**Mobile pallet stretch wrapping robot**

**Who needs it**
- A purchasing body for public hospitals, which buys by framework tender for its regional supply depots.
- Depots wrap mixed pallets by hand. Staff get sore backs and film is wasted. Loads stand wherever there is room, so the machine must drive round them by itself.

**Loads and film**
- Loads from 600 x 600 mm, from 100 kg, up to 2.1 m high, on EN 13698-1 pallets (deck edge 122 to 144 mm up)
- Film rolls: 500 mm wide, 250 mm across, 76 mm core, 20 kg
- Film stretched by at least 200 %
- At least 50 m/min round the load

**Site**
- Dry, level concrete floors, indoors
- 1.5 m of clear floor round the load
- Goods doors 1.5 m wide and 3.0 m high
- At most 450 kg; moved between depots by fork tines of 120 x 40 mm or by crane hook

**Duty**
- 100 loads per charge
- Recharged within 10 hours from a 230 V socket

**Safety**
- At any speed, it stops after touching a person before a rigid part reaches them
- Nothing that comes down may crush a foot
- Safety functions to ISO 13849-1, PL d

**Supply**
- 200 a year
- Works cost under €6,500, for a tender price under €12,000
- Wearing bought parts in standard sizes, so that depots can buy spares from any supplier
- Maker: a sheet-metal and machining shop with no budget for moulds, dies or casting patterns, and two fitters for assembly

**Design reasoning**

**What the load allows**

The lightest load decides more than the heaviest. A 100 kg pallet on concrete, with friction of 0.3, slides at 100 x 9.81 x 0.3 = 294 N. Stretching film by 200 % or more takes about that force. If I only brake the roll, the load itself has to pull the stretch out, and it moves. So the film is stretched inside the machine between two driven rollers, and the load feels only the 15 to 45 N that I let through.

The film must overlap the pallet deck and still reach 2.1 m. With its lower edge at 74 mm and 1,750 mm of lift, a 500 mm web covers 74 to 2,324 mm. A two-stage mast would park lower, but it needs a second set of guides and chain. A fixed mast comes to 2,677 mm over the signal tower and passes the 3.0 m door, so the mast is fixed.

**Finding the way round**

A laser scanner and a steering motor would follow any load, but they take a large bite out of €6,500. A feeler wheel on an arm, bolted straight to the steering plate, needs no motor at all. A tension spring turns the steering toward the load and the pallet pushes it back. The wheel's tread runs 105 to 155 mm above the floor, so it bears on the deck edge and not in the fork openings.

The wheelbase is 645 mm. Circling a 600 x 600 load takes 39 degrees of steering, so the lock is at 42. The spring gives 42 N m with the wheels straight, which is 42 / 0.33 = 130 N at the feeler, well under the 294 N. At the right lock the arm meets a polyurethane buffer, because the spring throws it there after each lost contact.

One bought transaxle drives both rear wheels through a differential. Its 350 W at 2,000 rpm is 1.67 N m; through 26:1 at 92 % that is 40 N m, or 320 N at the 125 mm wheel radius. Rolling takes about 75 N (2 % of 380 kg) and the film up to 45 N. Top speed is 60 m/min. A 3,000 rpm motor would reach 90, but from there the robot needs 440 mm to stop, and its front bumper gives way only 364. The slow motor is a limit that no controller fault can lift: unloaded and on a full battery I expect 20 % more at most, 72 m/min. At the right lock the turning radius is 645 / tan 42° = 716 mm, and 1.0² / 0.716 gives 1.4 m/s², or 2.0 at 72 m/min. I estimate that it tips at 2.6. At the left lock the radius is 645 / tan 50° = 541 mm, and 72 m/min gives 2.7, so it would tip: the steering stop must move to shorten that lock. Braking in a corner lowers the limit further, by how much has to be worked out before release.

**Balancing a tall machine**

Mast and carriage stand at the rear, so two 12 V 110 Ah batteries lie low at the front. Lithium would save weight, but the 450 kg limit doesn't ask for it and the cost aim speaks against it. The chassis is two 8 mm S235 plates, 45 mm apart, with walls between them; the gap doubles as the fork pockets, 145 and 150 mm wide.

**Lifting 80 kg beside a slot**

I expect carriage, trolley and roll to weigh 80 kg, or 785 N. A 200 W worm gearmotor gives 30 N m on a 15-tooth sprocket of 30.5 mm radius, which is 980 N. The worm and a brake hold the carriage. Half-inch roller chain is cheap and stocked everywhere.

The trolley runs inside the mast on four acetal wheels and reaches out through two 16 mm slots, with 8 mm cheeks in the middle of each. Load and chain are about 0.27 m apart and the wheels 390 mm, so each pair carries 785 x 0.27 / 0.39 = 540 N.

**Stretching the film**

Spur gears of 22, 75, 30 and 22 teeth turn the second roller 75 / 22 = 3.41 times as fast as the first: 241 % stretch. The slow roller gives torque back to the fast one, so the motor's 7.5 N m holds 7.5 / (0.035 x (1 - 22/75)) = 300 N of film, or 290 after losses. At 420 rpm the 70 mm roller pays out 92 m/min, more than the robot's top speed.

Threading film between rollers is what users hate, so a hinged door carries two idlers and the wrap roller. Open it, lay the film straight across, shut it. At 290 N the film pulls on the middle idler with 2 x 290 x 50 / 53 = 547 N, and the other two are pressed into the rubber with some 450 N, by estimate; a 30 x 3 mm aluminium tube over 503 mm then carries at most 34 N m at 22 MPa. Flat bars guard both in-running nips. A sprung dancer sets the feed speed.

**Made without tools**

With 200 a year and no dies, nearly everything structural is cut sheet, bent on a brake and welded, or sawn bar and tube. Covers are 1.5 mm, the mast 3 mm, with a bend radius that leaves a flat for the guide wheels. Round parts are turned from bar or tube. The roller bearing seats are milled; the top plate is dowelled to the carriage back, whose dowel holes are reamed after welding in a jig that stands in the base plate's seats. Gears are hobbed from 16MnCr5. Bearings are 6205, 6804 and 6000, and motors, drives, PLC, screen and switches are bought.

**Cables, assembly and service**

Every drive sits on one bulkhead under the rear covers. Panel and tower cables rise inside the mast. The carriage's three cables hang there in an energy chain and leave through a flat steel conduit in the slot. The mains inlet stands on the deck behind a window, so the covers stay on for charging.

The fitters build the mast with its trolley and the carriage frame as units. Steering and transaxle go under the chassis, then come bulkhead, mast, covers and batteries, tiller, control box, and last the carriage. The hood lifts off two pins to reach the batteries, and the chain is tensioned through two holes in the mast cap.

**Check against the brief**

- Load size: 600 x 600 mm is met by geometry, at 39 of 42 degrees. I estimate that the body clears a load's corner by 130 mm; to be tested. Round small loads the corner switch may stay on, and the PLC counts by travel.
- Load height: met, 2,324 mm.
- 100 kg load: met on paper on a straight, 130 N from the feeler and 45 N from the film against 294 N; to be tested in corners and on smooth floors.
- Film roll: met; the hubs fit the 76 mm core. A full roll passes the carriage's lid with only 3 mm to spare while it is put on, so a thicker one won't go in.
- Stretch: geared for 241 %, but not shown. The film takes about 294 N and the motor holds 290, so the film's pull must be measured before the motor is settled.
- Speed: met on straights, 60 m/min; in corners not shown until the tipping limit under braking is worked out.
- Clear floor: met. On a straight the feeler reaches 867 mm to the right and a full roll 373 mm to the left, 1,240 mm in all; in corners the roll swings out to about 1,280.
- Doors: met, 2,677 mm high and at most 1,313 mm wide. The arm doesn't fold, which is the price of a simple joint.
- Mass: 380 kg estimated, met if the scales agree.
- Tines: to be tested. They fit, but only from the left and about 0.8 m deep, because the feeler arm rests across the front pocket's line on the right. The centre of gravity probably lies near the rear pocket, so the roll comes off first and a trial lift, with the crane hook left on as a guard, must prove it. Until then the robot travels by crane hook only.
- Crane hook: met, the eye is rated for 500 kg. The robot hangs nose down.
- 100 loads per charge: to be tested. 80 % of 2,640 Wh leaves 21 Wh a load.
- Recharge: 110 Ah / 15 A = 7.3 hours plus the tail; to be tested.
- Stopping on touch: missed. The front band is 588 mm wide, so the feeler arm and its wheel, the body's outer 41 mm on each side, the film roll and the trip plate under it have no bumper ahead of them. Straight in front, the band gives way 364 mm before the steering plate strikes. I estimate 220 mm to stop from 60 m/min, and 295 from the 72 that the motor can reach at most, so the front's middle holds on a straight. Its edges don't: there the band has only 214 mm ahead of the wheel guard. In corners it runs further than the rear axle, 1 / cos 42° = 1.35 times as far at the right lock and 1 / cos 50° = 1.56 at the left. From 60 that is 296 and 342 mm, the latter too close to 364 to count on; from 72 it is 397 and 459, which doesn't hold, so the front band must give way by 459 in its middle and (842 + 293) / 541 x 295 = 619 at its outer edge. The flanks don't hold even on a straight: bumpers must go ahead of the feeler arm, its wheel and the body's flanks, each giving way by as much as its own place runs on. That is 295 mm on a straight and more on the outside of a corner, 1,180 / 716 x 295 = 486 at the left flank and, at the left lock, 1,039 / 541 x 295 = 567 at the right flank and about 950 at the feeler wheel; the left one must reach out far enough, and low enough, to shield the roll and the trip plate, which have only 33 mm free ahead of them. They may catch on loads, which has to be tested.
- Feet: missed. A trip plate under the carriage stops the lift, which creeps at 1.4 m/min over the last 100 mm; to be tested. A full roll overhangs the base plate by up to 76 mm, and there only the 74 mm left under the roll would protect a foot, so the trip plate reaches out under the whole roll. It hangs from studs on the far side of the safety edge, and presses the edge when a foot lifts its rim. I estimate that the rim springs up 15 mm before the edge trips; the roll is 46 mm above it. There is no fall arrester. I rely on a chain with about 20 times the strength of its load. But a stripped worm would drop the carriage too, and leave the chain loop taut, so the trolley must get a catch that grips the mast as soon as it sinks faster than the lift can drive it.
- PL d: planned with a safety controller and two monitored contactors; to be validated.
- Standard spares: met for bearings, chain and batteries. The drive, steered and feeler wheels still need a second source.
- Cost and price: not costed. Passive steering, lead-acid batteries and tool-free sheet metal serve them, but parts and labour must be priced before release.
- Two fitters: not shown. 200 a year leaves them about a working day for each robot, so the first build must be timed.

The bumpers, the deeper front band, the shorter left lock and the catch aren't in the model that follows, and they hold up its release.

design.py (build123d, millimetres) builds the pieces and their assembly, and ends with product, the parts list, where each made piece names the folder of its shop programs. Its other words: bodies: what moves as one, the first standing still; joins: how the copies of a body hold; joints: a tree, each at 0 in the pose drawn; stops: copies that meet at the end of a range; couples: gears, screws, belts and cables; rolls: how it runs on the floor; springs: their two ends; cables: drawn only; order: each copy with the way it comes from, and how far; show: about six seconds of the product at work; along: threaded on before the wire is fixed; bends: pressed aside as the other moves; carries: the load of its use; yearly: how many are made in a year; spec: the ratings, loads, sizes and flows of such a product; drives: what moves each axis; tools: tool points with their payload. Part 1 of 5:

FILE: design.py
"""Self-propelled pallet stretch wrapping robot. The tiller end is -x, the pallet stands at +y."""
import math

from build123d import *


UP, DOWN, FRONT, REAR, LEFT, RIGHT = (0, 0, 1), (0, 0, -1), (-1, 0, 0), (1, 0, 0), (0, -1, 0), (0, 1, 0)
SIDES = (-1, 1)  # left, right
ALONG_Y = Plane((0, 0, 0), (1, 0, 0), (0, 1, 0))  # turned about y; its own y is -z
PITCH = {3: 0.5, 4: 0.7, 5: 0.8, 6: 1, 8: 1.25, 10: 1.5, 12: 1.75, 20: 2.5}  # ISO 261 coarse threads
CLEAR = {3: 3.4, 4: 4.5, 5: 5.5, 6: 6.6, 8: 9, 10: 11, 12: 13.5, 20: 21}  # ISO 273 clearance holes
SUNK = 2.24  # ISO 10642 head, in thread diameters
SHAFT_PRESS, PRESS, SOFT_PRESS = 0.006, 0.01, 0.08  # interference of a ball bearing: on a k5 journal, in an N7 seat, in acetal
PIN_PRESS = 0.03  # an ISO 2338 pin's hole is reamed this much under size
CLINCH = {4: (5.4, 7.9, 2), 6: (8.75, 11, 4)}  # a clinch nut's hole, outside and height
EDGE_BREAK = 0.3  # of cut edges that a hand meets


def polar(radius, degrees, centre=(0, 0)):
    return centre[0] + radius * math.cos(math.radians(degrees)), centre[1] + radius * math.sin(math.radians(degrees))


def ring(radius, count, first=0, centre=(0, 0)):
    return [polar(radius, first + 360 * k / count, centre) for k in range(count)]


def grid(xs, ys):
    return [(x, y) for x in xs for y in ys]


def pair(half, middle=0):
    return middle - half, middle + half


# Chassis
HALF_WIDTH, REAR_X, NOSE_X = 335, 120, -450  # the nose is a half circle about NOSE_X
SKIRT_X, SKIRT_Z, SKIRT_T = -505, 40, 6
INNER_WIDTH = HALF_WIDTH - SKIRT_T
PLATE_T, FLOOR_Z, DECK_Z = 8, 207, 260
FLOOR_TOP, DECK_TOP = FLOOR_Z + PLATE_T, DECK_Z + PLATE_T
DECK_R = HALF_WIDTH - 3
FRONT_POCKET, REAR_POCKET = (-605, -460), (-297, -147)  # fork pockets, right across
BAR_T, POCKET_H = 5, DECK_Z - FLOOR_TOP
NOSE_BAND_R, NOSE_BAND_T = HALF_WIDTH, SKIRT_T  # the hood stands on it
NOSE_BAND_HALF = math.degrees(math.acos((NOSE_X - FRONT_POCKET[0]) / (NOSE_BAND_R - NOSE_BAND_T)))
NOSE_WALL_HALF = 286
ARCH_R, ARCH_X, ARCH_Y, ARCH_Z = 130, -105, 260, 190
WELL_HALF = 130  # the well in the covers that the mast stands in
MAST_BAY_HALF = 168
AXLE_CABLE_AT, SENSOR_CABLE_AT = (-122, -250), (-680, -65)

# Rear axle
WHEEL_D, WHEEL_W, RIM_D, RIM_LIP, HUB_D, SPOKES = 250, 65, 180, 5, 36, 5
AXLE_Z, WHEEL_FACE = WHEEL_D / 2, HALF_WIDTH - 2
HUB_IN, HUB_OUT, HALF_SHAFT_D = 266, 310, 20
SADDLE_Y, SADDLE_RISE, SADDLE_T, SADDLE_HOLES = 215, 37, 5, pair(30)
AXLE_BLOCK = (90, 30, FLOOR_Z - AXLE_Z - SADDLE_RISE)
AXLE_BOLTS = grid(SADDLE_HOLES, pair(SADDLE_Y))
GEAR_CASE_Y, GEAR_CASE_W, MOTOR_OFFSET = 60, 146, 124

# Covers
COVER_T, SEAM_X, SEAM_GAP = 1.5, -298, 1
REAR_TOP, NOSE_TOP, SHOULDER_R = 700, 550, 35
SLOPE = math.atan2(REAR_TOP - NOSE_TOP, REAR_X - NOSE_X + HALF_WIDTH)
WELL_Z, CHEEK_Z = 600, 580
WELL_X = REAR_X - (REAR_TOP - WELL_Z) / math.tan(SLOPE)
VENTS, VENT_SLOT = grid([305], range(400, 590, 23)), (28, 5)
LUG, LUG_T = 30, 3
COVER_PINS = grid((-380, 60), pair(HALF_WIDTH - COVER_T - LUG / 2))
HOUSING_SCREWS = grid(pair(316), (330, 560))

# Batteries and electrics
BATTERY, BATTERY_X, BATTERY_Y = (330, 173, 215), -475, 127  # group 31 case
BATTERY_TOP, BATTERY_POSTS = DECK_TOP + BATTERY[2], pair(125, BATTERY_X)
BATTERY_STOP, BATTERY_PLAY, BATTERY_POST_D = (150, 5, 20), 3, 22  # the play is on each side
TIE_RODS, CLAMP_T = grid([BATTERY_X], pair(232)), 3
BULKHEAD_T, BULKHEAD_X = 4, SEAM_X + SEAM_GAP  # its rear face
BULKHEAD_SCREWS = grid([BULKHEAD_X + 22], (-280, -180, 180, 280))
BULKHEAD_PORTS = [(-127, 550), (127, 550), (0, 310)]
PORT_D = 20
INLET_AT, INLET_CUT, INLET_SCREWS, INLET_DEPTH = (-120, 365), (27.5, 20), pair(20), 22  # IEC 60320 C14, in the right side: it is charged with the covers on
INLET_Y, INLET_PLATE, INLET_WINDOW = 324, (70, 120, 4), (54, 30)
EARTH_AT = (262, INLET_AT[1])
# middle (y, z) on the bulkhead, then width, height and depth
DEVICES = {
    "Main fuse": ((-215, 550), (80, 30, 34)), "Contactor": ((-257, 470), (44, 60, 56)), "Second contactor": ((-183, 470), (44, 60, 56)),
    "Traction controller": ((-215, 365), (130, 80, 42)), "Drive fuses": ((-70, 303), (60, 30, 34)),
    "Lift drive": ((-65, 365), (96, 70, 34)), "Stretch drive": ((70, 365), (96, 70, 34)), "PLC": ((-55, 475), (140, 90, 72)),
    "Safety controller": ((174, 365), (45, 90, 100)), "Stabiliser": ((235, 540), (76, 50, 30)),
}
EAR = 7  # a device's screws stand this far outside its case
BOARD, BOARD_T, BOARD_AT, BOARD_HOLES, BOARD_RISE = (130, 80), 1.6, (125, 465), grid(pair(60), pair(35)), 10
BOARD_PLUGS = {"supply": (44, 24), "charger": (22, 24), "safety": (0, 0), "signals": (-34, 24), "panel": (-36, -24), "steering": (0, -24), "carriage": (36, -24)}
CHARGER, CHARGER_AT = (190, 100, 62), (-110, 250)
CHARGER_SCREWS = grid(pair(CHARGER[0] / 2 + EAR, CHARGER_AT[0]), [CHARGER_AT[1]])

# Steering; its pieces are drawn about the king pin, wheels straight
# The spring holds it at the right lock. Circling a 600 x 600 load takes 39 degrees; at 53 the tiller would meet the hood.
STEER_X, RIGHT_LOCK, LEFT_LOCK = -645, 42, 50
HEAD_D, HEAD_FLANGE, HEAD_TOP, HEAD_BOLT_R = 65, (110, 10), 275, 43
HEAD_Z = FLOOR_Z - HEAD_FLANGE[1]
HEAD_BOLTS = ring(HEAD_BOLT_R, 4, 45)
B6205, B6804, B6000 = (25, 52, 15), (20, 32, 7), (10, 26, 8)  # bore, outside, width
KING_PIN_TOP, KING_BOSS_D, KING_NECK_D, KING_BORE, KING_PORT_Z = 304, 48, 40, 12.5, 157
KING_BORE_L, KING_PORT_L = 148, 19
FRONT_WHEEL, FRONT_HUB, FRONT_HUB_IN, FRONT_AXLE = (160, 50), 60, 42, (50, 40)
FRONT_AXLE_Z = FRONT_WHEEL[0] / 2
KING_PIN_Z = FRONT_AXLE_Z + FRONT_AXLE[1] / 2
TABLE_Z, TABLE_TOP = 132, 140  # the steering plate
GUARD_HALF, GUARD_R, GUARD_REAR, GUARD_END, GUARD_T, GUARD_Z = 293, 190, 175, -125, 3, 50
BAND_T, BAND_X, BAND_END, BAND_Z, BAND_H = 1, -315, -15, 48, 90
BAND_SCREWS, BAND_SPRING = grid([-35], (70, 112)), 8  # it is rolled so many degrees too far, and lies tight on the guard
TABLE_NOSE = -245  # the band gives way 360 before anything rigid strikes
POST_R, POST_D, POST_L, STOP_D, STOP_H, POST_HOOK = 135, 16, 62, 30, 17, 42
STOP_POST_D, SPIGOT_D = 25, 10
STOP_LEAD = 2 * math.degrees(math.asin((STOP_POST_D + STOP_D) / 4 / POST_R))
STEER_STOP = polar(POST_R, 270 + LEFT_LOCK + STOP_LEAD, (STEER_X, 0))  # ends the left lock
POST_ANGLE, SPRING_ANCHOR, ANCHOR_HOOK, HOOK_D = 100, (80, 178), 35, 11  # the spring gives 25 N m at the right lock, 42 straight and 33 at the left
FEELER_ANGLE, FEELER_REACH, FEELER_ROOT, FEELER_BOLTS = 115, 780, 135, (160, 260)  # the body passes a load's corner 130 off or more
ARM, ARM_WALL, FEELER_WHEEL, FEELER_Z = 40, 3, (320, 50), 100  # its tread, 105 to 155 up, runs on the deck of an EN 13698-1 pallet, 122 to 144
# Sleeves drop through the arm's upper wall and stand on its lower one, so that no bolt bears across the tube
ARM_SLEEVE_D, SPINDLE_SLEEVE_D, SLEEVE_PLAY, SLEEVE_L, SPINDLE_SLEEVE_RISE = 20, 28, 0.5, ARM - ARM_WALL, 1
CRANK_AT, CRANK_RISE, CRANK_ANGLE, CRANK_R = 400, 50, 20, 120  # the arm steps up over the wheel, beyond the chassis
FEELER_PATH = [(FEELER_ROOT, 0), (CRANK_AT, 0), (CRANK_AT + CRANK_RISE / math.tan(math.radians(CRANK_ANGLE)), CRANK_RISE), (FEELER_REACH + 35, CRANK_RISE)]
FEELER_ARM_Z = TABLE_TOP + CRANK_RISE
# At the right lock the spring throws the feeler arm on a buffer, which stands on a lug under the floor
ARM_BUFFER, ARM_BUFFER_STUD, ARM_BUFFER_R, ARM_BUFFER_Z, BUFFER_LUG_T = (50, 50), (10, 28), 320, 168, 30
TERMINALS, TERMINAL_SCREWS, JUNCTION_X, TABLE_PORT = (22, 44, 18), pair(18), -58, (-106, 0)

# Tiller; its pieces are drawn about the pivot
TILLER_X, TILLER_Z, TILLER_TILT = -212, 178, 70
STEM, STEM_WALL, STEM_R = (30, 60), 2, 90
STEM_TAIL, STEM_KNEE, STEM_LEAN, STEM_UPPER = 93, 468, 33, 388
STEM_HOOK, STEM_HOOK_D, STEM_PORT, STEM_PORT_D, FORK_PORT = 52, 6.5, 45, 12, (-92, 152)
CAP_T, TILLER_BUTTONS = 5, pair(14)
GRIP_D, GRIP_WALL, GRIP_R, GRIP_DROP, GRIP_H, GRIP_TOP, GRIP_BOTTOM = 20, 2, 30, 24, 180, 182, 108
FORK_GAP, FORK_T, FORK_H, PIVOT_D, BOSS_D, BOSS_L, BUSH = 64, 8, 38, 12, 20, 61, (12, 14, 9, 20, 1)
TILLER_STOP = polar((STEM[0] + PIVOT_D) / 2, TILLER_TILT, polar(66, TILLER_TILT - 90, (TILLER_X, TILLER_Z)))
# A torsion spring on the pivot raises it: 3 N m upright, 17 N m at full tilt
TILLER_WIRE, COIL_R, COIL_PITCH, COIL_TURNS, COIL_PRELOAD, COIL_Y = 6, 22, 6.2, 8, 15, -46
COIL_LEG, COIL_HOOK, COIL_HOOK_R = 50, 26, 12
COIL_EXIT = math.degrees(math.asin(COIL_R / STEM_HOOK))  # where the leg to the stem leaves the coil
COIL_FAR_Y = COIL_Y - COIL_PITCH * (COIL_TURNS + COIL_EXIT / 360)
ARBOR_D, ARBOR_L, ARBOR_FLANGE = 34, 62, (46, 4)
PIN_GRIP = FORK_GAP + 2 * FORK_T + 0.6
PIVOT_GRIP = PIN_GRIP + ARBOR_L + ARBOR_FLANGE[1]

SENSOR, SENSOR_HOLES, SENSOR_GAP = (30, 18, 20), grid([-11], pair(5.5)), 3
BUMPER_X, BUMPER_GAP = -104, 0.8  # a push on the band's front bows it off the guard, in whose windows its switches lie
BUMPER_SENSORS = [((BUMPER_X, s * (GUARD_HALF - BUMPER_GAP)), 90 * s) for s in SIDES]  # middle of the face, and where it looks
TILLER_SENSOR = ((TILLER_X, -STEM[1] / 2 - SENSOR_GAP), 90)
# The corner switch sees a flag on the steering plate from CORNER_TURN to the right lock; round a load so small that it stays on, the PLC counts by travel
CORNER_ANGLE, CORNER_TURN, FLAG_R, FLAG_GAP = 218, 26, 122, 2
FLAG_W, FLAG_TAB, FLAG_PLAY = 40, 16, 0.2
FLAG_ANGLE = CORNER_ANGLE + CORNER_TURN + math.degrees(math.atan2(FLAG_W / 2, FLAG_R))
CORNER_SENSOR = (polar(FLAG_R - FLAG_GAP, CORNER_ANGLE, (STEER_X, 0)), CORNER_ANGLE)

# Mast
MAST_FRONT, MAST_REAR, MAST_HALF, MAST_T, MAST_R = -140, 110, 120, 3, 15
MAST_X, MAST_IN = (MAST_FRONT + MAST_REAR) / 2, MAST_HALF - MAST_T
FOOT_T, FOOT_HALF, MAST_TOP = 10, 160, 2490
MAST_Z = FLOOR_TOP + FOOT_T
MAST_H = MAST_TOP - MAST_Z
FOOT_BOLTS = grid((MAST_X - 100, MAST_X, MAST_X + 100), pair(143))
LIP_Y, STRIP_HALF, STRIP_FLANGE, STRIP_T, STRIP_R = 84, 68, 22, 3, 10  # the two slots lie between the lips and the strip
BEADS, BEAD_Z, BEAD_W, BEAD_H = pair(77, MAST_X), (640, 2440), 5, 2
TIE, TIE_Z = (208, 40, 3), (760, 1460, 1900)
# The carriage's cables rise along the ties, and hang from the middle one in an energy chain
RISER_Y, LOOP_Y, LOOP_D, CLAMP_RISE, CLAMP_SCREWS = 20, -45, 20, 11, pair(15)
CLAMP, CHAIN_END, CHAIN_END_Z = (40, 16, 17), (40, 30, 20), 575
LOOP_X = MAST_FRONT + MAST_T + TIE[2] + CLAMP_RISE
LOOP_CABLES = {"power": (8, 6), "signals": (7, -1.5), "hall": (5, -7.5)}  # diameter, and place across the clamps
PANEL_T, PANEL_HALF, PANEL_Z, PANEL_SEAM, PANEL_Y = 2, 104, 280, 610, 94  # the upper panel comes off without a cable being undone
PORT_PANEL_SCREWS, MAST_PANEL_SCREWS = grid(pair(PANEL_Y), (320, 580)), grid(pair(PANEL_Y), range(650, MAST_TOP, 445))
PANEL_SCREWS = PORT_PANEL_SCREWS + MAST_PANEL_SCREWS
PANEL_PORTS = [(-70, 440), (RISER_Y + 6, 462), (-70, 400), (70, 500), (70, 555), (RISER_Y - 4, 400)]
HEAD_PLATE_X, HEAD_PLATE_T, MAST_CAP_T = (-122, 12), 12, 5
STRIP_BLOCK, STRIP_SCREWS = (20, 110, 20), pair(40)
TOWER_AT, TOWER_D, TOWER_SCREW_R, TOWER_LEVELS, TOWER_PORT_D = (-88, -70), 70, 26, (36, 86, 124, 182), 12
EYE_AT, EYE_D, EYE_WIRE, EYE_RISE = (MAST_X, 0), 56, 10, 35  # rated for the whole robot

# Lift
LIFT = 1750
GUIDE_D, GUIDE_W, GUIDE_PLAY, GLIDE_PLAY, GUIDE_SPACER_L, GUIDE_Z = 60, 20, 1, 0.6, 4, (290, 680)
GUIDE_X = MAST_REAR - MAST_T - (GUIDE_D + GUIDE_PLAY) / 2
RAIL_W, RAIL_X = 30, MAST_REAR - MAST_T - GUIDE_D - GUIDE_PLAY  # its running face
LIMIT_Z = pair(MAST_H / 2 - 37, MAST_Z + MAST_H / 2)
TROLLEY_Y, TROLLEY_X, TROLLEY_Z, WEB_T, BUFFER = 72, 20, (250, 715), 6, (25, 25)
TROLLEY_OUT = TROLLEY_Y + PLATE_T
RAIL_SCREWS = [(MAST_IN - TROLLEY_OUT - SENSOR_GAP + x, z - MAST_Z - MAST_H / 2 + y) for z in LIMIT_Z for x, y in SENSOR_HOLES]
GLIDES, GLIDE_D = grid([RAIL_X - BAR_T / 2], (345, 570)), 20
BUFFER_X, TROLLEY_PORT, TROLLEY_PORT_D = 58, (LOOP_Y, 622), 32
CONDUIT, CONDUIT_X, CONDUIT_Y, CONDUIT_Z = (12, 30, 1.5), (88, 168), -TROLLEY_Y - PLATE_T / 2, 626  # takes the cables through the mast's slot; its ends are deburred
CHAIN_PITCH, CHAIN_LINKS, CHAIN_ROLLER, CHAIN_INNER, CHAIN_W, CHAIN_H, CHAIN_PIN, TEETH = 12.7, 340, 8.51, 7.75, 14.4, 11.8, 4.45, 15  # ISO 606 08B-1
CHAIN_R = CHAIN_PITCH / 2 / math.sin(math.pi / TEETH)
CHAIN_X, DRIVE_Z, CHAIN_SPAN = -60, 330, (CHAIN_LINKS - TEETH) / 2 * CHAIN_PITCH
IDLER_Z = DRIVE_Z + CHAIN_SPAN
ANCHOR, ANCHOR_Z, LINK_RISE, LINK_T, LINK_SCREWS = (50, 30), DRIVE_Z + 11.5 * CHAIN_PITCH, 9, 1.5, grid(pair(CHAIN_PITCH), pair(CHAIN_PITCH / 2))  # ISO 606 K2
ANCHOR_L, ANCHOR_SCREWS = TROLLEY_X - CHAIN_X - CHAIN_R - LINK_RISE, grid(pair(13), [ANCHOR_Z])
GEARBOX_W, GEARBOX_SCREWS = 78, grid(pair(30, CHAIN_X), pair(30, DRIVE_Z))
GEARBOX_FOOT, GEARBOX_PLATE = MAST_IN - PLATE_T, ((-122, 16), 420)
HANGER_T, HANGER_Y, HANGER_RISE, IDLER_HUB, TENSION_SCREWS = 8, 22, 62, 24, grid(pair(13, CHAIN_X), [0])

# Control box
BOX_W, BOX_DEPTH, BOX_Z, BOX_CHAMFER = 244, 63, (1146, 1578), 18
BOX_FACE = -MAST_HALF - BOX_DEPTH
SCREEN_AT, SCREEN, SCREEN_CUT, SCREEN_GLASS = (MAST_X, 1441), (190, 138), (180, 128), (150, 88)
GAUGE_AT, RESET_AT, POWER_AT, START_AT = (MAST_X - 44, 1330), (MAST_X + 40, 1330), (MAST_X - 44, 1266), (MAST_X + 40, 1266)
STOP_AT, GAUGE_D, BUTTON_HOLE = (MAST_X, 1213), 44, 22.3  # IEC 60947-5-1 holes
SOCKET_AT, SOCKET_DEPTH = (-MAST_HALF - 23, 1205), 20  # in the box's front side
BOX_BACK_T, BOX_BACK_SCREWS, BOX_JUNCTION_Z = 3, grid(pair(47, MAST_X), (1190, 1535)), 1298
BOX_PORTS, BOX_JUNCTION_SCREWS = [(MAST_X, 1352), (MAST_X - 30, 1420)], [(MAST_X, BOX_JUNCTION_Z + z) for z in TERMINAL_SCREWS]
BOX_SCREWS, BOX_PLAY = grid(pair(60, MAST_X), [-MAST_HALF - 17]), 0.4  # above and below

# Film carriage, at its lowest. From the roll the film runs behind the door's first idler, round the slow roller, behind the second idler,
# round the fast roller, behind the wrap roller and the dancer, and round the exit roller to the load. The door carries both idlers and the wrap roller,
# so that the film is laid straight across the stretch rollers while it is open.
BACK_X, OUTER_X, NEAR_Y, FAR_Y, CORNER = 170, 350, -120, 280, 35
BASE_Z, SHELF_T, TOP_Z = 40, 10, 603
BASE_TOP, TOP_TOP = BASE_Z + SHELF_T, TOP_Z + SHELF_T
BACK_T, BACK_FAR_Y, BACK_FLANGE = 4, 240, 58
HITCH_Z, HITCH_HALF, HITCH_SCREWS = (250, 600), 90, grid((-56, 56), (290, 560))
TOP_SCREWS, TOP_DOWELS, DOWEL = grid([BACK_X + 20], (-55, 45, 140)), grid([BACK_X + 20], (-85, 170)), (6, 16)
LID_Z, LID_POST = 605, 100
LID_TOP = TOP_TOP + LID_POST + COVER_T
LID_SCREWS, DOME_AT, DOME_W, DOME_H = [(238, -98), (330, 20)], (282, -30), 110, 70
SPINDLE_AT, SPINDLE_D, JOURNAL_D, CORE_HUB_D, FILM_R = (278, -248), 25, 20, 74, 125  # for a 76 mm core; FILM_R is a full roll's radius
LOW_HUB_H, HUB_FLANGE, HIGH_HUB_Z, HIGH_HUB_H, HUB_PLAY = 76, 24, 382, 62, 0.5  # the roll's weight brakes the lower hub on the base plate
ROLLER_X, SLOW_Y, ROLLER_PITCH = 235, 5, 106
SLOW_AT, FAST_AT = (ROLLER_X, SLOW_Y), (ROLLER_X, SLOW_Y + ROLLER_PITCH)
ROLLER_D, CORE_D, CORE_WALL, CORE_Z, END_PLAY = 70, 60, 3, (58, 592), 0.8
PLUG_D, PLUG_L, PLUG_PRESS = 55, 20, 0.05  # the journals are pressed into the core's bored ends, and hold 170 N m
MODULE, SLOW_TEETH, FAST_TEETH, IDLE_TEETH, BACKLASH = 1.5, 75, 22, 30, 0.12  # 241 % stretch
GEAR_Z, GEAR_W, GEAR_BORE, GEAR_KEY = 622, 16, 14, (5, 5, 14)
MOTOR_ANGLE, MOTOR_PLATE_Z, MOTOR_PLATE_T, MOTOR_SCREW_R = -42, 650, 5, 28
MOTOR_AT = polar(MODULE * (SLOW_TEETH + FAST_TEETH) / 2, MOTOR_ANGLE, SLOW_AT)
IDLE_REACH, IDLE_BACK = MODULE * (SLOW_TEETH + IDLE_TEETH) / 2, MODULE * (FAST_TEETH + IDLE_TEETH) / 2
IDLE_ANGLE = 90 - math.degrees(math.acos((IDLE_REACH ** 2 + ROLLER_PITCH ** 2 - IDLE_BACK ** 2) / (2 * IDLE_REACH * ROLLER_PITCH)))
IDLE_AT = polar(IDLE_REACH, IDLE_ANGLE, SLOW_AT)
MOTOR_POSTS, MOTOR_POST_D = [(334, -16), (326, -94), (260, -86)], 14  # their spigots set the gears' centres
DOOR_X, DOOR_Y, DOOR_Z, DOOR_T, DOOR_DEPTH, DOOR_SWING = 346, (-105, 132), (60, 600), 2, 50, 50
DOOR_HINGE, DOOR_STOP_R, DOOR_STOP_ANGLE, DOOR_PIN, DOOR_PLAY = (326, 78), 22, 120, (8, 12), 1
DOOR_STOP = polar(DOOR_STOP_R, DOOR_STOP_ANGLE, DOOR_HINGE)
SLOT_Y, SLOT_Z, SLOT_PITCH, SLOT_W = (-75, 102), (140, 520), 37, 11
LATCH_AT, LATCH_HOLE, KEEPER_X, KEEPER_T = (0, 470), 19.2, 322, 6
KEEPER_SCREWS, KEEPER_SET, LATCH_BAR_W = grid([KEEPER_X - 24], pair(12)), 2.5, 40
IDLER_D, IDLER_L, IDLER_END, BRACKET_T = 30, 515, 2, 5  # IDLER_L is the axle's length
IDLER_FOOT = DOOR_Z[0] + BRACKET_T
# The first idler and the wrap roller press the film into the two rollers' rubber from opposite sides, so the door centres itself in its play
NIP_PRESS, NIP_LEAD = 0.5, 6
NIP_R = (ROLLER_D + IDLER_D) / 2 - NIP_PRESS
DOOR_IDLERS = [polar(NIP_R, NIP_LEAD - 90, SLOW_AT), (ROLLER_X, SLOW_Y + ROLLER_PITCH / 2)]
WRAP_AT = polar(NIP_R, 90 - NIP_LEAD, FAST_AT)  # lays the film 155 degrees round the fast roller
WRAP_FINGER, WRAP_ANGLE = polar(ROLLER_PITCH / 2, 90 - NIP_LEAD, FAST_AT), -30  # the middle line of its finger and guard, clear of the rubber
NIP_GUARD, NIP_GAP, NIP_GUARD_Y = (45, 3), 3, -42  # flat bars shut both in-running nips off from a hand
DANCER_AT, DANCER_ARM, DANCER_ANGLE, DANCER_SWING, DANCER_D = (222, 203), 75, 55, 30, 12
EXIT_AT, STAY_AT, STAY_D = (316, 265), (335, 228), 16
EXIT_SPACER = (TOP_Z - BASE_TOP - IDLER_L) / 2
CAM_Z, CAM_ARM, CAM_ARM_W, CAM_FLAT, CAM_PIN_R, CAM_PIN_D = TOP_TOP + 2, 45, 14, 4.5, 36, 6
CAM_LEAD = math.degrees(math.asin((CAM_ARM_W + CAM_PIN_D) / 2 / CAM_PIN_R))
CAM_STOPS = [polar(CAM_PIN_R, a, DANCER_AT) for a in (270 + CAM_LEAD, 270 - DANCER_SWING - CAM_LEAD)]
CAM_ANCHOR, CAM_SPRING_Z = (330, DANCER_AT[1] - CAM_ARM), 634
DANCER_SENSOR = ((DANCER_AT[0] + 22 + SENSOR_GAP, DANCER_AT[1]), 180)
DOOR_SENSOR = ((306, DOOR_Y[0] + DOOR_T + SENSOR_GAP), -90)
PHOTOCELL = ((262, FAR_Y - 6), 90)
TERMINALS_AT = (212, -80)
# A trip plate hangs under the whole base plate and a full roll; wherever a foot lifts it, it presses one of two safety edges
EDGE, EDGES_AT = (140, 20, 12), grid([270], (-190, 170))
TRIP_T, TRIP_GAP, TRIP_STUD_L, TRIP_STUDS = 2, 0.5, 35, [(190, -135), (335, -135), (205, 258), (338, 190)]
TRIP_TOP = BASE_Z - EDGE[2] - TRIP_GAP
TRIP_TRAVEL = BASE_Z - 6 - TRIP_TOP  # to the heads of the M6 screws
CARRIAGE_PORT, DOOR_PORT = (188, 220), (DOOR_SENSOR[0][0], -76)

# Tension springs: wire, outside, active coils, free length
STEERING_SPRING, DANCER_SPRING = (4, 37, 80, 385), (2, 14, 30, 92)
STEERING_HOOKS = Vector(*polar(POST_R, POST_ANGLE - RIGHT_LOCK, (STEER_X, 0)), TABLE_TOP + POST_HOOK), Vector(*SPRING_ANCHOR, FLOOR_Z - ANCHOR_HOOK)
STEERING_SPRING_L = (STEERING_HOOKS[1] - STEERING_HOOKS[0]).length - POST_D
DANCER_SPRING_L = CAM_ANCHOR[0] - DANCER_AT[0] - 5


# Features that the pieces share


def outline(corners, plane=Plane.XY):
    """A closed sketch through corners (x, y), or (x, y, radius) where they are rounded."""
    with BuildSketch(plane) as sketch:
        Polygon(*[c[:2] for c in corners], align=None)
        for c in corners:
            if len(c) > 2:
                fillet(sketch.vertices().sort_by_distance((c[0], c[1], 0))[0], c[2])
    return sketch.sketch


def span(xs, ys, radius=None):
    """The corners of a rectangle."""
    return [(xs[i], ys[j], radius)[:3 if radius else 2] for i, j in ((0, 0), (1, 0), (1, 1), (0, 1))]


def mirrored(half):
    """The corners of an outline that is symmetric about the x axis."""
    return [*half, *[(c[0], -c[1], *c[2:]) for c in reversed(half)]]


def pad(corners, thickness, plane=Plane.XY, mode=Mode.ADD):
    extrude(outline(corners, plane), amount=thickness, dir=plane.z_dir, mode=mode)


def window(corners, plane=Plane.XY, reach=20):
    pad(corners, 2 * reach, plane.offset(-reach), Mode.SUBTRACT)


def block(xs, ys, zs, mode=Mode.ADD):
    pad(span(xs, ys), zs[1] - zs[0], Plane.XY.offset(zs[0]), mode)


def turned(profile, plane=Plane.XY, mode=Mode.ADD):
    """Revolves a half section of (radius, height) about the plane's normal."""
    section = Plane(plane.origin, plane.x_dir, -plane.y_dir)
    revolve(outline(profile, section), Axis(plane.origin, plane.z_dir), mode=mode)


def stepped(steps, start=0, bore=0, edge=0.5):
    """The half section of a shaft of (diameter, end) steps, with a lead-in at both ends and on every free edge."""
    profile, z = [(bore / 2, start)], start
    for k, (d, end) in enumerate(steps):
        before, after = steps[k - 1][0] if k else 0, steps[k + 1][0] if k + 1 < len(steps) else 0
        profile += [(d / 2 - edge, z), (d / 2, z + edge)] if before < d - 3 * edge else [(d / 2, z)]
        profile += [(d / 2, end - edge), (d / 2 - edge, end)] if after < d - 3 * edge else [(d / 2, end)]
        z = end
    return [*profile, (bore / 2, z)]


def bosses(points, d, heights, plane=Plane.XY, mode=Mode.ADD):
    with Locations(*[plane.location * Pos(x, y, sum(heights) / 2) for x, y in points]):
        Cylinder(d / 2, heights[1] - heights[0], mode=mode)


def holes(points, d, plane=Plane.XY, reach=20):
    bosses(points, d, (-reach, reach), plane, Mode.SUBTRACT)


def countersinks(points, size, plane):
    """For ISO 10642 screws whose heads lie flush with the plane."""
    holes(points, CLEAR[size], plane)
    for x, y in points:
        turned([(0, 0), (SUNK * size / 2, 0), (0, -SUNK * size / 2)], plane.shift_origin(plane.from_local_coords((x, y, 0))), Mode.SUBTRACT)


def drilled(plane, d, depth):
    """A blind hole down from the plane, with the drill's point."""
    turned([(0, 0), (d / 2, 0), (d / 2, -depth), (0, -depth - 0.3 * d)], plane, Mode.SUBTRACT)


def tapped(plane, size, depth):
    """A blind thread down from the plane, drilled three pitches deeper."""
    bosses([(0, 0)], size, (-depth, 0), plane, Mode.SUBTRACT)
    drilled(plane, size - PITCH[size], depth + 3 * PITCH[size])


def end_face(z, way):
    return Plane((0, 0, z), (1, 0, 0), (0, 0, way))


def keyway(d, key, z):
    """A DIN 6885 seat on the +x side of a shaft, centred at z."""
    with BuildSketch(Plane((d / 2 - 0.6 * key[1], 0, z), (0, 0, 1), (1, 0, 0))) as slot:
        SlotOverall(key[2], key[0])
    extrude(slot.sketch, amount=key[1], mode=Mode.SUBTRACT)


def fold(plane, a, b, angle, thickness, radius):
    """Bends a sheet that lies on the plane along its edge a-b, toward +z if the angle is positive.
    Gives the plane of the wall beyond the bend, which lies left of a-b: x runs from a along the edge, y away from the bend."""
    start, along = plane.from_local_coords((*a, 0)), (plane.from_local_coords((*b, 0)) - plane.from_local_coords((*a, 0))).normalized()
    axis = Axis(start + plane.z_dir * (thickness + radius if angle > 0 else -radius), along if angle > 0 else -along)
    edge = Plane(start, along, along.cross(plane.z_dir))
    revolve(outline(span((0, math.dist(a, b)), (0, thickness)), edge), axis, abs(angle))
    return Plane(axis.position + (start - axis.position).rotate(Axis((0, 0, 0), axis.direction), abs(angle)), along,
                 plane.z_dir.rotate(Axis((0, 0, 0), axis.direction), abs(angle)))


def flange(plane, a, b, angle, length, thickness, radius, widen=(0, 0)):
    """A bend and the flat wall beyond it, which may widen toward its far edge."""
    wall, width = fold(plane, a, b, angle, thickness, radius), math.dist(a, b)
    pad([(0, 0), (width, 0), (width + widen[1], length), (-widen[0], length)], thickness, wall)
    return wall


def break_edges(sheet, thickness, brushed, where=lambda middle: True):
    """Sheet that is too large for the tumbler is brushed: its outline and windows lose their edge on both sides. where: picks edges by their middle."""
    if brushed:
        sides = {}
        for face in sheet.faces():
            for edge in face.edges():
                sides.setdefault(edge, []).append(face)
        square = [edge for edge, faces in sides.items() if faces[0].normal_at(edge @ 0.5).dot(faces[-1].normal_at(edge @ 0.5)) < 0.5]
        chamfer([edge for edge in square if not edge.is_closed and not math.isclose(edge.length, thickness, rel_tol=0.05) and where(edge @ 0.5)], EDGE_BREAK)


def sensor_screws(*sensors):
    return [polar(math.hypot(x, y), angle + math.degrees(math.atan2(y, x)), face) for face, angle in sensors for x, y in SENSOR_HOLES]


def device_screws(name):
    (y, z), (w, h, depth) = DEVICES[name]
    return grid(pair(w / 2 + EAR, y), [z])


def top_z(x):
    """Height of the covers' sloping top."""
    return REAR_TOP - (REAR_X - x) * math.tan(SLOPE)


# Chassis


def make_floor_plate(brushed=True):
    with BuildPart() as floor:
        with BuildSketch():
            with BuildLine():
                side = [(SKIRT_X, INNER_WIDTH), (ARCH_X, INNER_WIDTH), (ARCH_X, ARCH_Y), (REAR_X - SKIRT_T, ARCH_Y)]
                Polyline(*mirrored(side))
                ThreePointArc((SKIRT_X, -INNER_WIDTH), (NOSE_X - HALF_WIDTH, 0), side[0])
            make_face()
        extrude(amount=PLATE_T)
        holes([(STEER_X, 0)], HEAD_D + 0.4)
        holes([(STEER_X + x, y) for x, y in HEAD_BOLTS] + AXLE_BOLTS + [STEER_STOP], 8)
        holes([SPRING_ANCHOR], SPIGOT_D + 0.3)
        holes(FOOT_BOLTS, CLEAR[10])
        holes(sensor_screws(CORNER_SENSOR), 3)
        holes([AXLE_CABLE_AT, SENSOR_CABLE_AT], PORT_D)
        break_edges(floor, PLATE_T, brushed)
    return floor.part


def make_deck_plate(brushed=True):
    rear = REAR_X - 3
    with BuildPart() as deck:
        with BuildSketch():
            with BuildLine():
                Polyline(*mirrored([(NOSE_X, DECK_R), (rear, DECK_R), (rear, MAST_BAY_HALF), (MAST_FRONT - 4, MAST_BAY_HALF)]))
                ThreePointArc((NOSE_X, -DECK_R), (NOSE_X - DECK_R, 0), (NOSE_X, DECK_R))
            make_face()
        extrude(amount=PLATE_T)
        holes([(STEER_X, 0)], HEAD_D + 0.4)
        holes(BULKHEAD_SCREWS + TIE_RODS, 8)
        holes(COVER_PINS, 8 - PIN_PRESS)
        holes(CHARGER_SCREWS, 4)
        holes([AXLE_CABLE_AT, SENSOR_CABLE_AT], PORT_D)
        break_edges(deck, PLATE_T, brushed)
    return deck.part


def make_side_skirt(brushed=True):
    with BuildPart() as skirt:
        pad([(SKIRT_X, SKIRT_Z, 3), (REAR_X, SKIRT_Z), (REAR_X, DECK_Z), (REAR_POCKET[1], DECK_Z), (REAR_POCKET[1], FLOOR_TOP), (REAR_POCKET[0], FLOOR_TOP),
             (REAR_POCKET[0], DECK_Z), (FRONT_POCKET[1], DECK_Z), (FRONT_POCKET[1], FLOOR_TOP), (SKIRT_X, FLOOR_TOP)], SKIRT_T, Plane.XZ)
        holes([(0, AXLE_Z)], 2 * ARCH_R, Plane.XZ)
        window(span((0, REAR_X + 1), (0, AXLE_Z)), Plane.XZ)
        break_edges(skirt, SKIRT_T, brushed)
    return skirt.part


def make_rear_skirt(brushed=True):
    half = [(SKIRT_Z, ARCH_Y, 3), (ARCH_Z, ARCH_Y), (ARCH_Z, INNER_WIDTH), (DECK_Z, INNER_WIDTH), (DECK_Z, WELL_HALF), (FLOOR_TOP, WELL_HALF)]
    with BuildPart() as skirt:
        pad([(c[1], c[0], *c[2:]) for c in mirrored(half)], SKIRT_T, Plane.YZ)
        break_edges(skirt, SKIRT_T, brushed)
    return skirt.part


def make_pocket_wall():
    with BuildPart() as wall:
        block((0, BAR_T), pair(INNER_WIDTH), (0, POCKET_H))
    return wall.part


def make_nose_wall():
    with BuildPart() as wall:
        block((0, BAR_T), pair(NOSE_WALL_HALF), (0, POCKET_H))
    return wall.part


def make_nose_band(brushed=True):
    with BuildPart() as band:
        section = Plane((0, 0, 0), (*polar(1, 180 - NOSE_BAND_HALF), 0), (*polar(1, 90 - NOSE_BAND_HALF), 0))
        revolve(outline(span((NOSE_BAND_R - NOSE_BAND_T, NOSE_BAND_R), (0, POCKET_H)), section), Axis.Z, 2 * NOSE_BAND_HALF)
        break_edges(band, NOSE_BAND_T, brushed)
    return band.part


def make_battery_stop():
    with BuildPart() as stop:
        block(pair(BATTERY_STOP[0] / 2), pair(BATTERY_STOP[1] / 2), (0, BATTERY_STOP[2]))
    return stop.part


def make_axle_block():
    with BuildPart() as spacer:
        block(pair(AXLE_BLOCK[0] / 2), pair(AXLE_BLOCK[1] / 2), (0, AXLE_BLOCK[2]))
        holes(grid(SADDLE_HOLES, [0]), CLEAR[8], reach=AXLE_BLOCK[2])
    return spacer.part


def make_battery_clamp():
    half, width = TIE_RODS[1][1] + 18, 16
    with BuildPart() as clamp:
        pad(span(pair(width), pair(half)), CLAMP_T)
        for s in SIDES:
            flange(Plane.XY, (s * width, s * half), (s * width, -s * half), 90, 16, CLAMP_T, CLAMP_T)
        holes([(0, y) for x, y in TIE_RODS], CLEAR[8])
    return clamp.part


def make_bulkhead():
    """Carries the electrics; its top flange is the floor of the well. Drawn about its rear face, at its height above the floor."""
    t, half, well = BULKHEAD_T, INNER_WIDTH, WELL_HALF - 1
    wall, low, high = Plane.YZ.offset(-t), DECK_TOP + 2 * t, WELL_Z - 2 * t
    with BuildPart() as bulkhead:
        pad([(-half, low), (half, low), (half, CHEEK_Z - 4, 5), (well, CHEEK_Z - 4), (well, high), (-well, high), (-well, CHEEK_Z - 4), (-half, CHEEK_Z - 4, 5)], t, wall)
        flange(wall, (-well, high), (well, high), 90, MAST_FRONT - PANEL_T - 5 - BULKHEAD_X - t, t, t)
        flange(wall, (half, low), (-half, low), 90, 34, t, t)
        holes([(x - BULKHEAD_X, y) for x, y in BULKHEAD_SCREWS], CLEAR[8], Plane.XY.offset(DECK_TOP), 5)
        holes(HOUSING_SCREWS, CLEAR[6], wall, 5)
        holes([EARTH_AT], CLEAR[5], wall, 5)
        holes(BULKHEAD_PORTS, PORT_D, wall, 5)
        holes([p for name in DEVICES for p in device_screws(name)], 4, wall, 5)
        holes([(BOARD_AT[0] + y, BOARD_AT[1] + z) for y, z in BOARD_HOLES], 3, wall, 5)
    return bulkhead.part


def make_inlet_plate():
    """Stands on the deck, so that the housing lifts off without a wire being undone. Drawn about the foot of its outer face."""
    (width, height, t), z = INLET_PLATE, INLET_AT[1] - DECK_TOP
    with BuildPart() as plate:
        pad([(-width / 2, 0), (width / 2, 0), (width / 2, height, 8), (-width / 2, height, 8)], t, Plane.XZ)
        window(span(pair(INLET_CUT[0] / 2), pair(INLET_CUT[1] / 2, z), 2), Plane.XZ)
        holes(grid(INLET_SCREWS, [z]), 3, Plane.XZ)
    return plate.part


def make_interface_board():
    with BuildPart() as board:
        pad(span(pair(BOARD[0] / 2), pair(BOARD[1] / 2)), BOARD_T)
        holes(BOARD_HOLES, 3.2)
    return board.part


# Hood and rear housing


def under_top(x):
    return top_z(x) - COVER_T / math.cos(SLOPE)


def make_hood_skirt(brushed=True):
    with BuildPart() as skirt:
        with BuildSketch(Plane.XY.offset(DECK_Z)):
            for radius, mode in ((HALF_WIDTH, Mode.ADD), (HALF_WIDTH - COVER_T, Mode.SUBTRACT)):
                SlotCenterToCenter(-2 * NOSE_X, 2 * radius, mode=mode)
        extrude(amount=REAR_TOP - DECK_Z)
        split(bisect_by=Plane.YZ.offset(SEAM_X), keep=Keep.BOTTOM)
        split(bisect_by=Plane((SEAM_X, 0, under_top(SEAM_X)), z_dir=(-math.sin(SLOPE), 0, math.cos(SLOPE))), keep=Keep.BOTTOM)
        break_edges(skirt, COVER_T, brushed, lambda middle: middle.Z < under_top(middle.X) - COVER_T)  # its upper edge lies in the seam with the top, which is ground smooth
    return skirt.part


def make_hood_top(brushed=True):
    """Drawn flat about the middle of the nose; the tongue bent down from it is the front of the well."""
    stretch, radius, slit = 1 / math.cos(SLOPE), HALF_WIDTH - 0.5, 2
    rear, root, well = (SEAM_X - NOSE_X) * stretch, (WELL_X - NOSE_X) * stretch, WELL_HALF - slit
    with BuildPart() as top:
        with BuildSketch():
            with BuildLine():
                Polyline(*mirrored([(0, radius), (rear, radius), (rear, WELL_HALF), (root - 4, WELL_HALF), (root - 4, well), (root, well)]))
                ThreePointArc((0, -radius), (-radius * stretch, 0), (0, radius))
            make_face()
        extrude(amount=COVER_T)
        flange(Plane.XY, (root, well), (root, -well), -math.degrees(SLOPE), SEAM_X - WELL_X - BULKHEAD_T - 1, COVER_T, COVER_T)
        break_edges(top, COVER_T, brushed)
    return top.part


def make_hood_cheek():
    front, rear = WELL_X - 10, SEAM_X - BULKHEAD_T
    with BuildPart() as cheek:
        pad([(front, CHEEK_Z), (rear, CHEEK_Z), (rear, under_top(rear)), (front, under_top(front))], COVER_T, Plane.XZ)
    return cheek.part


def make_cover_lug():
    with BuildPart() as lug:
        pad(span(pair(LUG / 2), pair(LUG / 2)), LUG_T)
        holes([(0, 0)], CLEAR[8])
    return lug.part


def housing_side(side, brushed):
    """side: -1 left, 1 right. Drawn about its outer face."""
    front = BULKHEAD_X + 2 * COVER_T
    wall = Plane.XZ.offset(0 if side > 0 else -COVER_T)
    low, high = DECK_TOP + 24, CHEEK_Z
    with BuildPart() as panel:
        pad([(BULKHEAD_X, DECK_Z), (REAR_X, DECK_Z), (REAR_X, REAR_TOP, SHOULDER_R), (BULKHEAD_X, top_z(BULKHEAD_X)), (BULKHEAD_X, high + 2), (front + 2, high + 2),
             (front + 2, high), (front, high), (front, low), (front + 2, low), (front + 2, low - 2), (BULKHEAD_X, low - 2)], COVER_T, wall)
        flange(wall, (front, low), (front, high), 90 * side, 30, COVER_T, COVER_T)
        holes([(y - side * HALF_WIDTH, z) for y, z in HOUSING_SCREWS if y * side > 0], CLINCH[6][0], Plane.YZ.offset(BULKHEAD_X), 3)
        if side > 0:
            window(span(pair(INLET_WINDOW[0] / 2, INLET_AT[0]), pair(INLET_WINDOW[1] / 2, INLET_AT[1]), 5), wall)
        break_edges(panel, COVER_T, brushed)
    return panel.part


def make_left_housing_side(brushed=True):
    return housing_side(-1, brushed)


def make_right_housing_side(brushed=True):
    return housing_side(1, brushed)


def housing_back(side, brushed):
    """The rear wall and the top of one half, bent in one."""
    ys = sorted((side * WELL_HALF, side * (HALF_WIDTH - COVER_T)))
    turn, wall = 90 + math.degrees(SLOPE), Plane.YZ.offset(REAR_X - COVER_T)
    lead = SHOULDER_R * math.tan(math.radians(turn / 2))
    with BuildPart() as back:
        pad(span(ys, (DECK_Z, REAR_TOP - lead)), COVER_T, wall)
        flange(wall, (ys[0], REAR_TOP - lead), (ys[1], REAR_TOP - lead), -turn, (REAR_X - BULKHEAD_X) / math.cos(SLOPE) - lead, COVER_T, SHOULDER_R - COVER_T)
        with BuildSketch(wall):
            with Locations(*[(side * y, z) for y, z in VENTS]):
                SlotOverall(*VENT_SLOT)
        extrude(amount=COVER_T, mode=Mode.SUBTRACT)
        break_edges(back, COVER_T, brushed)
    return back.part


def make_left_housing_back(brushed=True):
    return housing_back(-1, brushed)


def make_right_housing_back(brushed=True):
    return housing_back(1, brushed)


def make_housing_cheek(brushed=True):
    front, rear = BULKHEAD_X + 1, REAR_X - COVER_T
    with BuildPart() as cheek:
        pad([(front, CHEEK_Z), (rear, CHEEK_Z), (rear, under_top(rear), SHOULDER_R - COVER_T), (front, under_top(front))], COVER_T, Plane.XZ)
        break_edges(cheek, COVER_T, brushed)
    return cheek.part


# Steering, bumper, feeler and tiller


def make_steering_head():
    bore, outside, width = B6205
    height, seat, waist = HEAD_TOP - HEAD_Z, (outside - PRESS) / 2, outside / 2 - 3
    with BuildPart() as head:
        turned(stepped([HEAD_FLANGE, (HEAD_D, height)]))
        turned([(0, 0), (seat + 0.5, 0), (seat, 0.5), (seat, width), (waist, width), (waist, height - width), (seat, height - width),
                (seat, height - 0.5), (seat + 0.5, height), (0, height)], mode=Mode.SUBTRACT)
        holes(HEAD_BOLTS, CLEAR[8])
    return head.part


def make_king_pin():
    """Hollow at the top for the steering cable. Its sizes are heights above the floor."""
    with BuildPart() as pin:
        turned(stepped([(KING_BOSS_D, TABLE_Z), (KING_NECK_D, HEAD_Z - 8), (31, HEAD_Z), (B6205[0], HEAD_TOP - 1), (17.6, HEAD_TOP + 2), (20, KING_PIN_TOP)], KING_PIN_Z))
        drilled(end_face(KING_PIN_TOP, 1), KING_BORE, KING_BORE_L)
        drilled(Plane((-KING_NECK_D / 2, 0, KING_PORT_Z), z_dir=FRONT), PORT_D, KING_PORT_L)
    return pin.part


def make_king_spacer():
    return spacer(31, B6205[0] + 0.3, HEAD_TOP - HEAD_Z - 2 * B6205[2])


def make_front_axle():
    with BuildPart() as axle:
        block(pair(FRONT_AXLE[0] / 2), pair(FRONT_HUB_IN), pair(FRONT_AXLE[1] / 2))
        holes([(0, 0)], 20, Plane.XZ, FRONT_HUB_IN)  # M20
    return axle.part


def make_steering_plate(brushed=True):
    inner, radius = GUARD_HALF - GUARD_T, GUARD_R - GUARD_T
    rear, leg, ear = GUARD_REAR - GUARD_T, TILLER_X + COIL_R, COIL_FAR_Y - 12
    with BuildPart() as plate:
        pad([(rear, -inner, radius), (rear, inner, radius), (-115, inner), (-175, 250, 10), (-130, 140, 20), (-130, 68, 20), (TABLE_NOSE, 68, 20), (TABLE_NOSE, -68, 20),
             (leg - 18, -68, 8), (leg - 18, ear, 6), (leg + 18, ear, 6), (leg + 18, -68, 8), (-125, -68, 20), (-90, -118, 20), (-48, -150, 15), (-115, -234, 10), (-115, -inner)], PLATE_T)
        for s in SIDES:
            window(span(pair(68), pair(30, s * (FRONT_HUB_IN + FRONT_HUB / 2)), 5))
        window(span((TILLER_X - STEM[0] / 2, TILLER_X + 90), pair(FORK_GAP / 2 - 0.5)))
        window(span((leg - TILLER_WIRE / 2 - 1, leg + TILLER_WIRE / 2), (ear - 5, COIL_FAR_Y + TILLER_WIRE), 2))  # for the tiller spring's leg
        holes([(0, 0)], KING_NECK_D + 0.3)
        holes([TABLE_PORT], 16)
        holes([polar(r, FEELER_ANGLE) for r in FEELER_BOLTS], CLEAR[10])
        holes([polar(POST_R, POST_ANGLE), (0, -POST_R)], SPIGOT_D + 0.3)
        window(span(pair((PLATE_T + FLAG_PLAY) / 2, FLAG_R + PLATE_T / 2), pair((FLAG_TAB + FLAG_PLAY) / 2)), Plane.XY.rotated((0, 0, FLAG_ANGLE)))
        holes(sensor_screws(*BUMPER_SENSORS, TILLER_SENSOR) + grid([JUNCTION_X], TERMINAL_SCREWS), 3)
        break_edges(plate, PLATE_T, brushed)
    return plate.part


def make_fork_cheek():
    top = TABLE_TOP + FORK_H
    with BuildPart() as cheek:
        pad([(TILLER_X - 28, TABLE_TOP), (40, TABLE_TOP), (40, TABLE_TOP + 10), (0, top), (-112, top), (-130, top + 10), (TILLER_X + 30, top + 10), (TILLER_X + 12, TILLER_Z + 20, 14),
             (TILLER_X - 20, TILLER_Z + 20, 18)], FORK_T, Plane.XZ)
        holes([(TILLER_X, TILLER_Z), TILLER_STOP, FORK_PORT], PIVOT_D + 0.2, Plane.XZ)
    return cheek.part


def make_wheel_guard(brushed=True):
    wall, straight = Plane.YZ.offset(GUARD_REAR - GUARD_T), GUARD_HALF - GUARD_R
    with BuildPart() as guard:
        pad(span(pair(straight), (GUARD_Z, TABLE_TOP)), GUARD_T, wall)
        for a, b in (((straight, TABLE_TOP), (straight, GUARD_Z)), ((-straight, GUARD_Z), (-straight, TABLE_TOP))):
            flange(wall, a, b, -90, GUARD_REAR - GUARD_R - GUARD_END, GUARD_T, GUARD_R - GUARD_T)
        holes(BAND_SCREWS, CLEAR[6], Plane.XZ, GUARD_HALF + 1)
        window(span(pair(SENSOR[1] / 2 + 3, BUMPER_X), (TABLE_Z - SENSOR[2] - 3, TABLE_Z + 1), 1), Plane.XZ, GUARD_HALF + 1)
        break_edges(guard, GUARD_T, brushed)
    return guard.part

def make_bumper_band(brushed=True):
    wall = Plane.XZ.offset(GUARD_HALF)
    with BuildPart() as band:
        pad(span((BAND_X, BAND_END), (BAND_Z, BAND_Z + BAND_H)), BAND_T, wall)
        flange(wall, (BAND_X, BAND_Z), (BAND_X, BAND_Z + BAND_H), -180, BAND_END - BAND_X, BAND_T, GUARD_HALF)
        holes(BAND_SCREWS, CLEAR[6], Plane.XZ, GUARD_HALF + 5)
        break_edges(band, BAND_T, brushed)
    return band.part


def spring_post(length, hook):
    """Welded on a plate at z = 0, which its spigot enters; a spring's hook lies in the groove."""
    with BuildPart() as post:
        turned(stepped([(SPIGOT_D, 0), (POST_D, hook - 2.5), (HOOK_D, hook + 2.5), (POST_D, length)], 1 - PLATE_T))
    return post.part


def make_stop_post():
    with BuildPart() as post:
        turned(stepped([(SPIGOT_D, 0), (STOP_POST_D, POST_L)], 1 - PLATE_T))
    return post.part


def make_corner_flag():
    """Welded on the steering plate at z = 0, which its tab enters; the switch sees its face at x = 0."""
    half = [(1 - PLATE_T, FLAG_TAB / 2, 2), (0, FLAG_TAB / 2), (0, FLAG_W / 2), (POST_L, FLAG_W / 2, 2)]
    with BuildPart() as flag:
        pad([(c[1], c[0], *c[2:]) for c in mirrored(half)], PLATE_T, Plane.YZ)
    return flag.part


def make_steering_post():
    return spring_post(POST_L, POST_HOOK)


def make_spring_anchor():
    return spring_post(ANCHOR_HOOK + 8, ANCHOR_HOOK)


def make_steering_stop():
    with BuildPart() as stop:
        turned(stepped([(STOP_D, STOP_H)]))
        countersinks([(0, 0)], 8, end_face(0, -1))
    return stop.part


def make_buffer_lug():
    """Drawn about the buffer's seat; its +y end is welded to the floor."""
    half = ARM_BUFFER[0] / 2
    with BuildPart() as lug:
        block(pair(half), (-half, FLOOR_Z - ARM_BUFFER_Z), (-BUFFER_LUG_T, 0))
        holes([(0, 0)], ARM_BUFFER_STUD[0], reach=BUFFER_LUG_T)
    return lug.part


def tension_spring(spring, length):
    with BuildPart() as coil:
        turned(span((spring[1] / 2 - spring[0], spring[1] / 2), (0, length)))
    return coil.part


def make_steering_spring():
    return tension_spring(STEERING_SPRING, STEERING_SPRING_L)


def make_tiller_spring():
    """Drawn about the pivot."""
    r, (exit_x, exit_z) = TILLER_WIRE / 2, polar(COIL_R, COIL_EXIT)
    with BuildPart() as coil:
        turned(span(pair(r + 0.05, COIL_R), (COIL_FAR_Y - r - 0.05, COIL_Y + r + 0.05)), ALONG_Y)
        bosses([(COIL_R, COIL_FAR_Y)], TILLER_WIRE, (-COIL_LEG, 0))
        with BuildLine() as leg:
            FilletPolyline((exit_x, COIL_Y, exit_z), (0, COIL_Y, STEM_HOOK), (0, COIL_Y + COIL_HOOK, STEM_HOOK), radius=COIL_HOOK_R)
        with BuildSketch(Plane(leg.line @ 0, z_dir=leg.line % 0)):
            Circle(r)
        sweep(path=leg.line)
    return coil.part


def make_spring_arbor():
    """Its flange, under the pin's head, keeps the tiller spring on."""
    with BuildPart() as arbor:
        turned(stepped([(ARBOR_D, ARBOR_L), (ARBOR_FLANGE[0], ARBOR_L + ARBOR_FLANGE[1])], bore=PIVOT_D + 0.2))
    return arbor.part


def make_feeler_arm():
    with BuildPart() as arm:
        with BuildLine(Plane.XZ) as path:
            FilletPolyline(*FEELER_PATH, radius=CRANK_R)
        with BuildSketch(Plane.YZ.offset(FEELER_ROOT)):
            RectangleRounded(ARM, ARM, 1.5 * ARM_WALL)
            RectangleRounded(ARM - 2 * ARM_WALL, ARM - 2 * ARM_WALL, 0.5 * ARM_WALL, mode=Mode.SUBTRACT)
        sweep(path=path.line)
        holes(grid(FEELER_BOLTS, [0]), CLEAR[10], reach=ARM)
        holes([(FEELER_REACH, 0)], CLEAR[20], Plane.XY.offset(CRANK_RISE), ARM)
        bosses(grid(FEELER_BOLTS, [0]), ARM_SLEEVE_D + SLEEVE_PLAY, (0, ARM), mode=Mode.SUBTRACT)
        bosses([(FEELER_REACH, 0)], SPINDLE_SLEEVE_D + SLEEVE_PLAY, (CRANK_RISE, CRANK_RISE + ARM), mode=Mode.SUBTRACT)
    return arm.part


def make_arm_sleeve():
    """Keeps the bolt from crushing the arm's tube."""
    return spacer(ARM_SLEEVE_D, CLEAR[10], SLEEVE_L)


def make_spindle_sleeve():
    """Stands proud of the arm, so that the nut bears on it alone."""
    return spacer(SPINDLE_SLEEVE_D, CLEAR[20], SLEEVE_L + SPINDLE_SLEEVE_RISE)


def make_tiller_stem():
    lead = STEM_R * math.tan(math.radians(STEM_LEAN / 2))
    with BuildPart() as stem:
        with BuildLine(Plane.XZ) as path:
            knee = Line((0, -STEM_TAIL), (0, STEM_KNEE - lead))
            bend = JernArc(knee @ 1, knee % 1, STEM_R, -STEM_LEAN)
            Line(bend @ 1, polar(STEM_UPPER, 90 - STEM_LEAN, (0, STEM_KNEE)))
        with BuildSketch(Plane.XY.offset(-STEM_TAIL)):
            RectangleRounded(*STEM, 2 * STEM_WALL)
            RectangleRounded(STEM[0] - 2 * STEM_WALL, STEM[1] - 2 * STEM_WALL, STEM_WALL, mode=Mode.SUBTRACT)
        sweep(path=path.line)
        holes([(0, 0)], BOSS_D, Plane.XZ, STEM[1])
        bosses([(0, STEM_HOOK)], STEM_HOOK_D, (0, STEM[1]), Plane.XZ, Mode.SUBTRACT)
        bosses([(0, STEM_PORT)], STEM_PORT_D, (-STEM[1], 0), Plane.XZ, Mode.SUBTRACT)
    return stem.part


def make_pivot_boss():
    with BuildPart() as boss:
        turned(stepped([(BOSS_D - 0.1, BOSS_L)], bore=BUSH[1]))
    return boss.part


def make_tiller_cap():
    with BuildPart() as cap:
        pad(span(pair(STEM[0] / 2), pair(STEM[1] / 2), 2 * STEM_WALL), CAP_T)
        holes(grid([0], TILLER_BUTTONS), 16)  # M16 x 1
    return cap.part


GRIP_PATH = [(STEM[1] / 2, 0), (GRIP_TOP, 0), (GRIP_BOTTOM, -GRIP_H), (STEM[1] / 2, -GRIP_H)]


def make_tiller_grip():
    with BuildPart() as grip:
        with BuildLine() as path:
            FilletPolyline(*GRIP_PATH, radius=GRIP_R)
        with BuildSketch(Plane.YZ.offset(GRIP_PATH[0][0])):
            Circle(GRIP_D / 2)
            Circle(GRIP_D / 2 - GRIP_WALL, mode=Mode.SUBTRACT)
        sweep(path=path.line)
    return grip.part
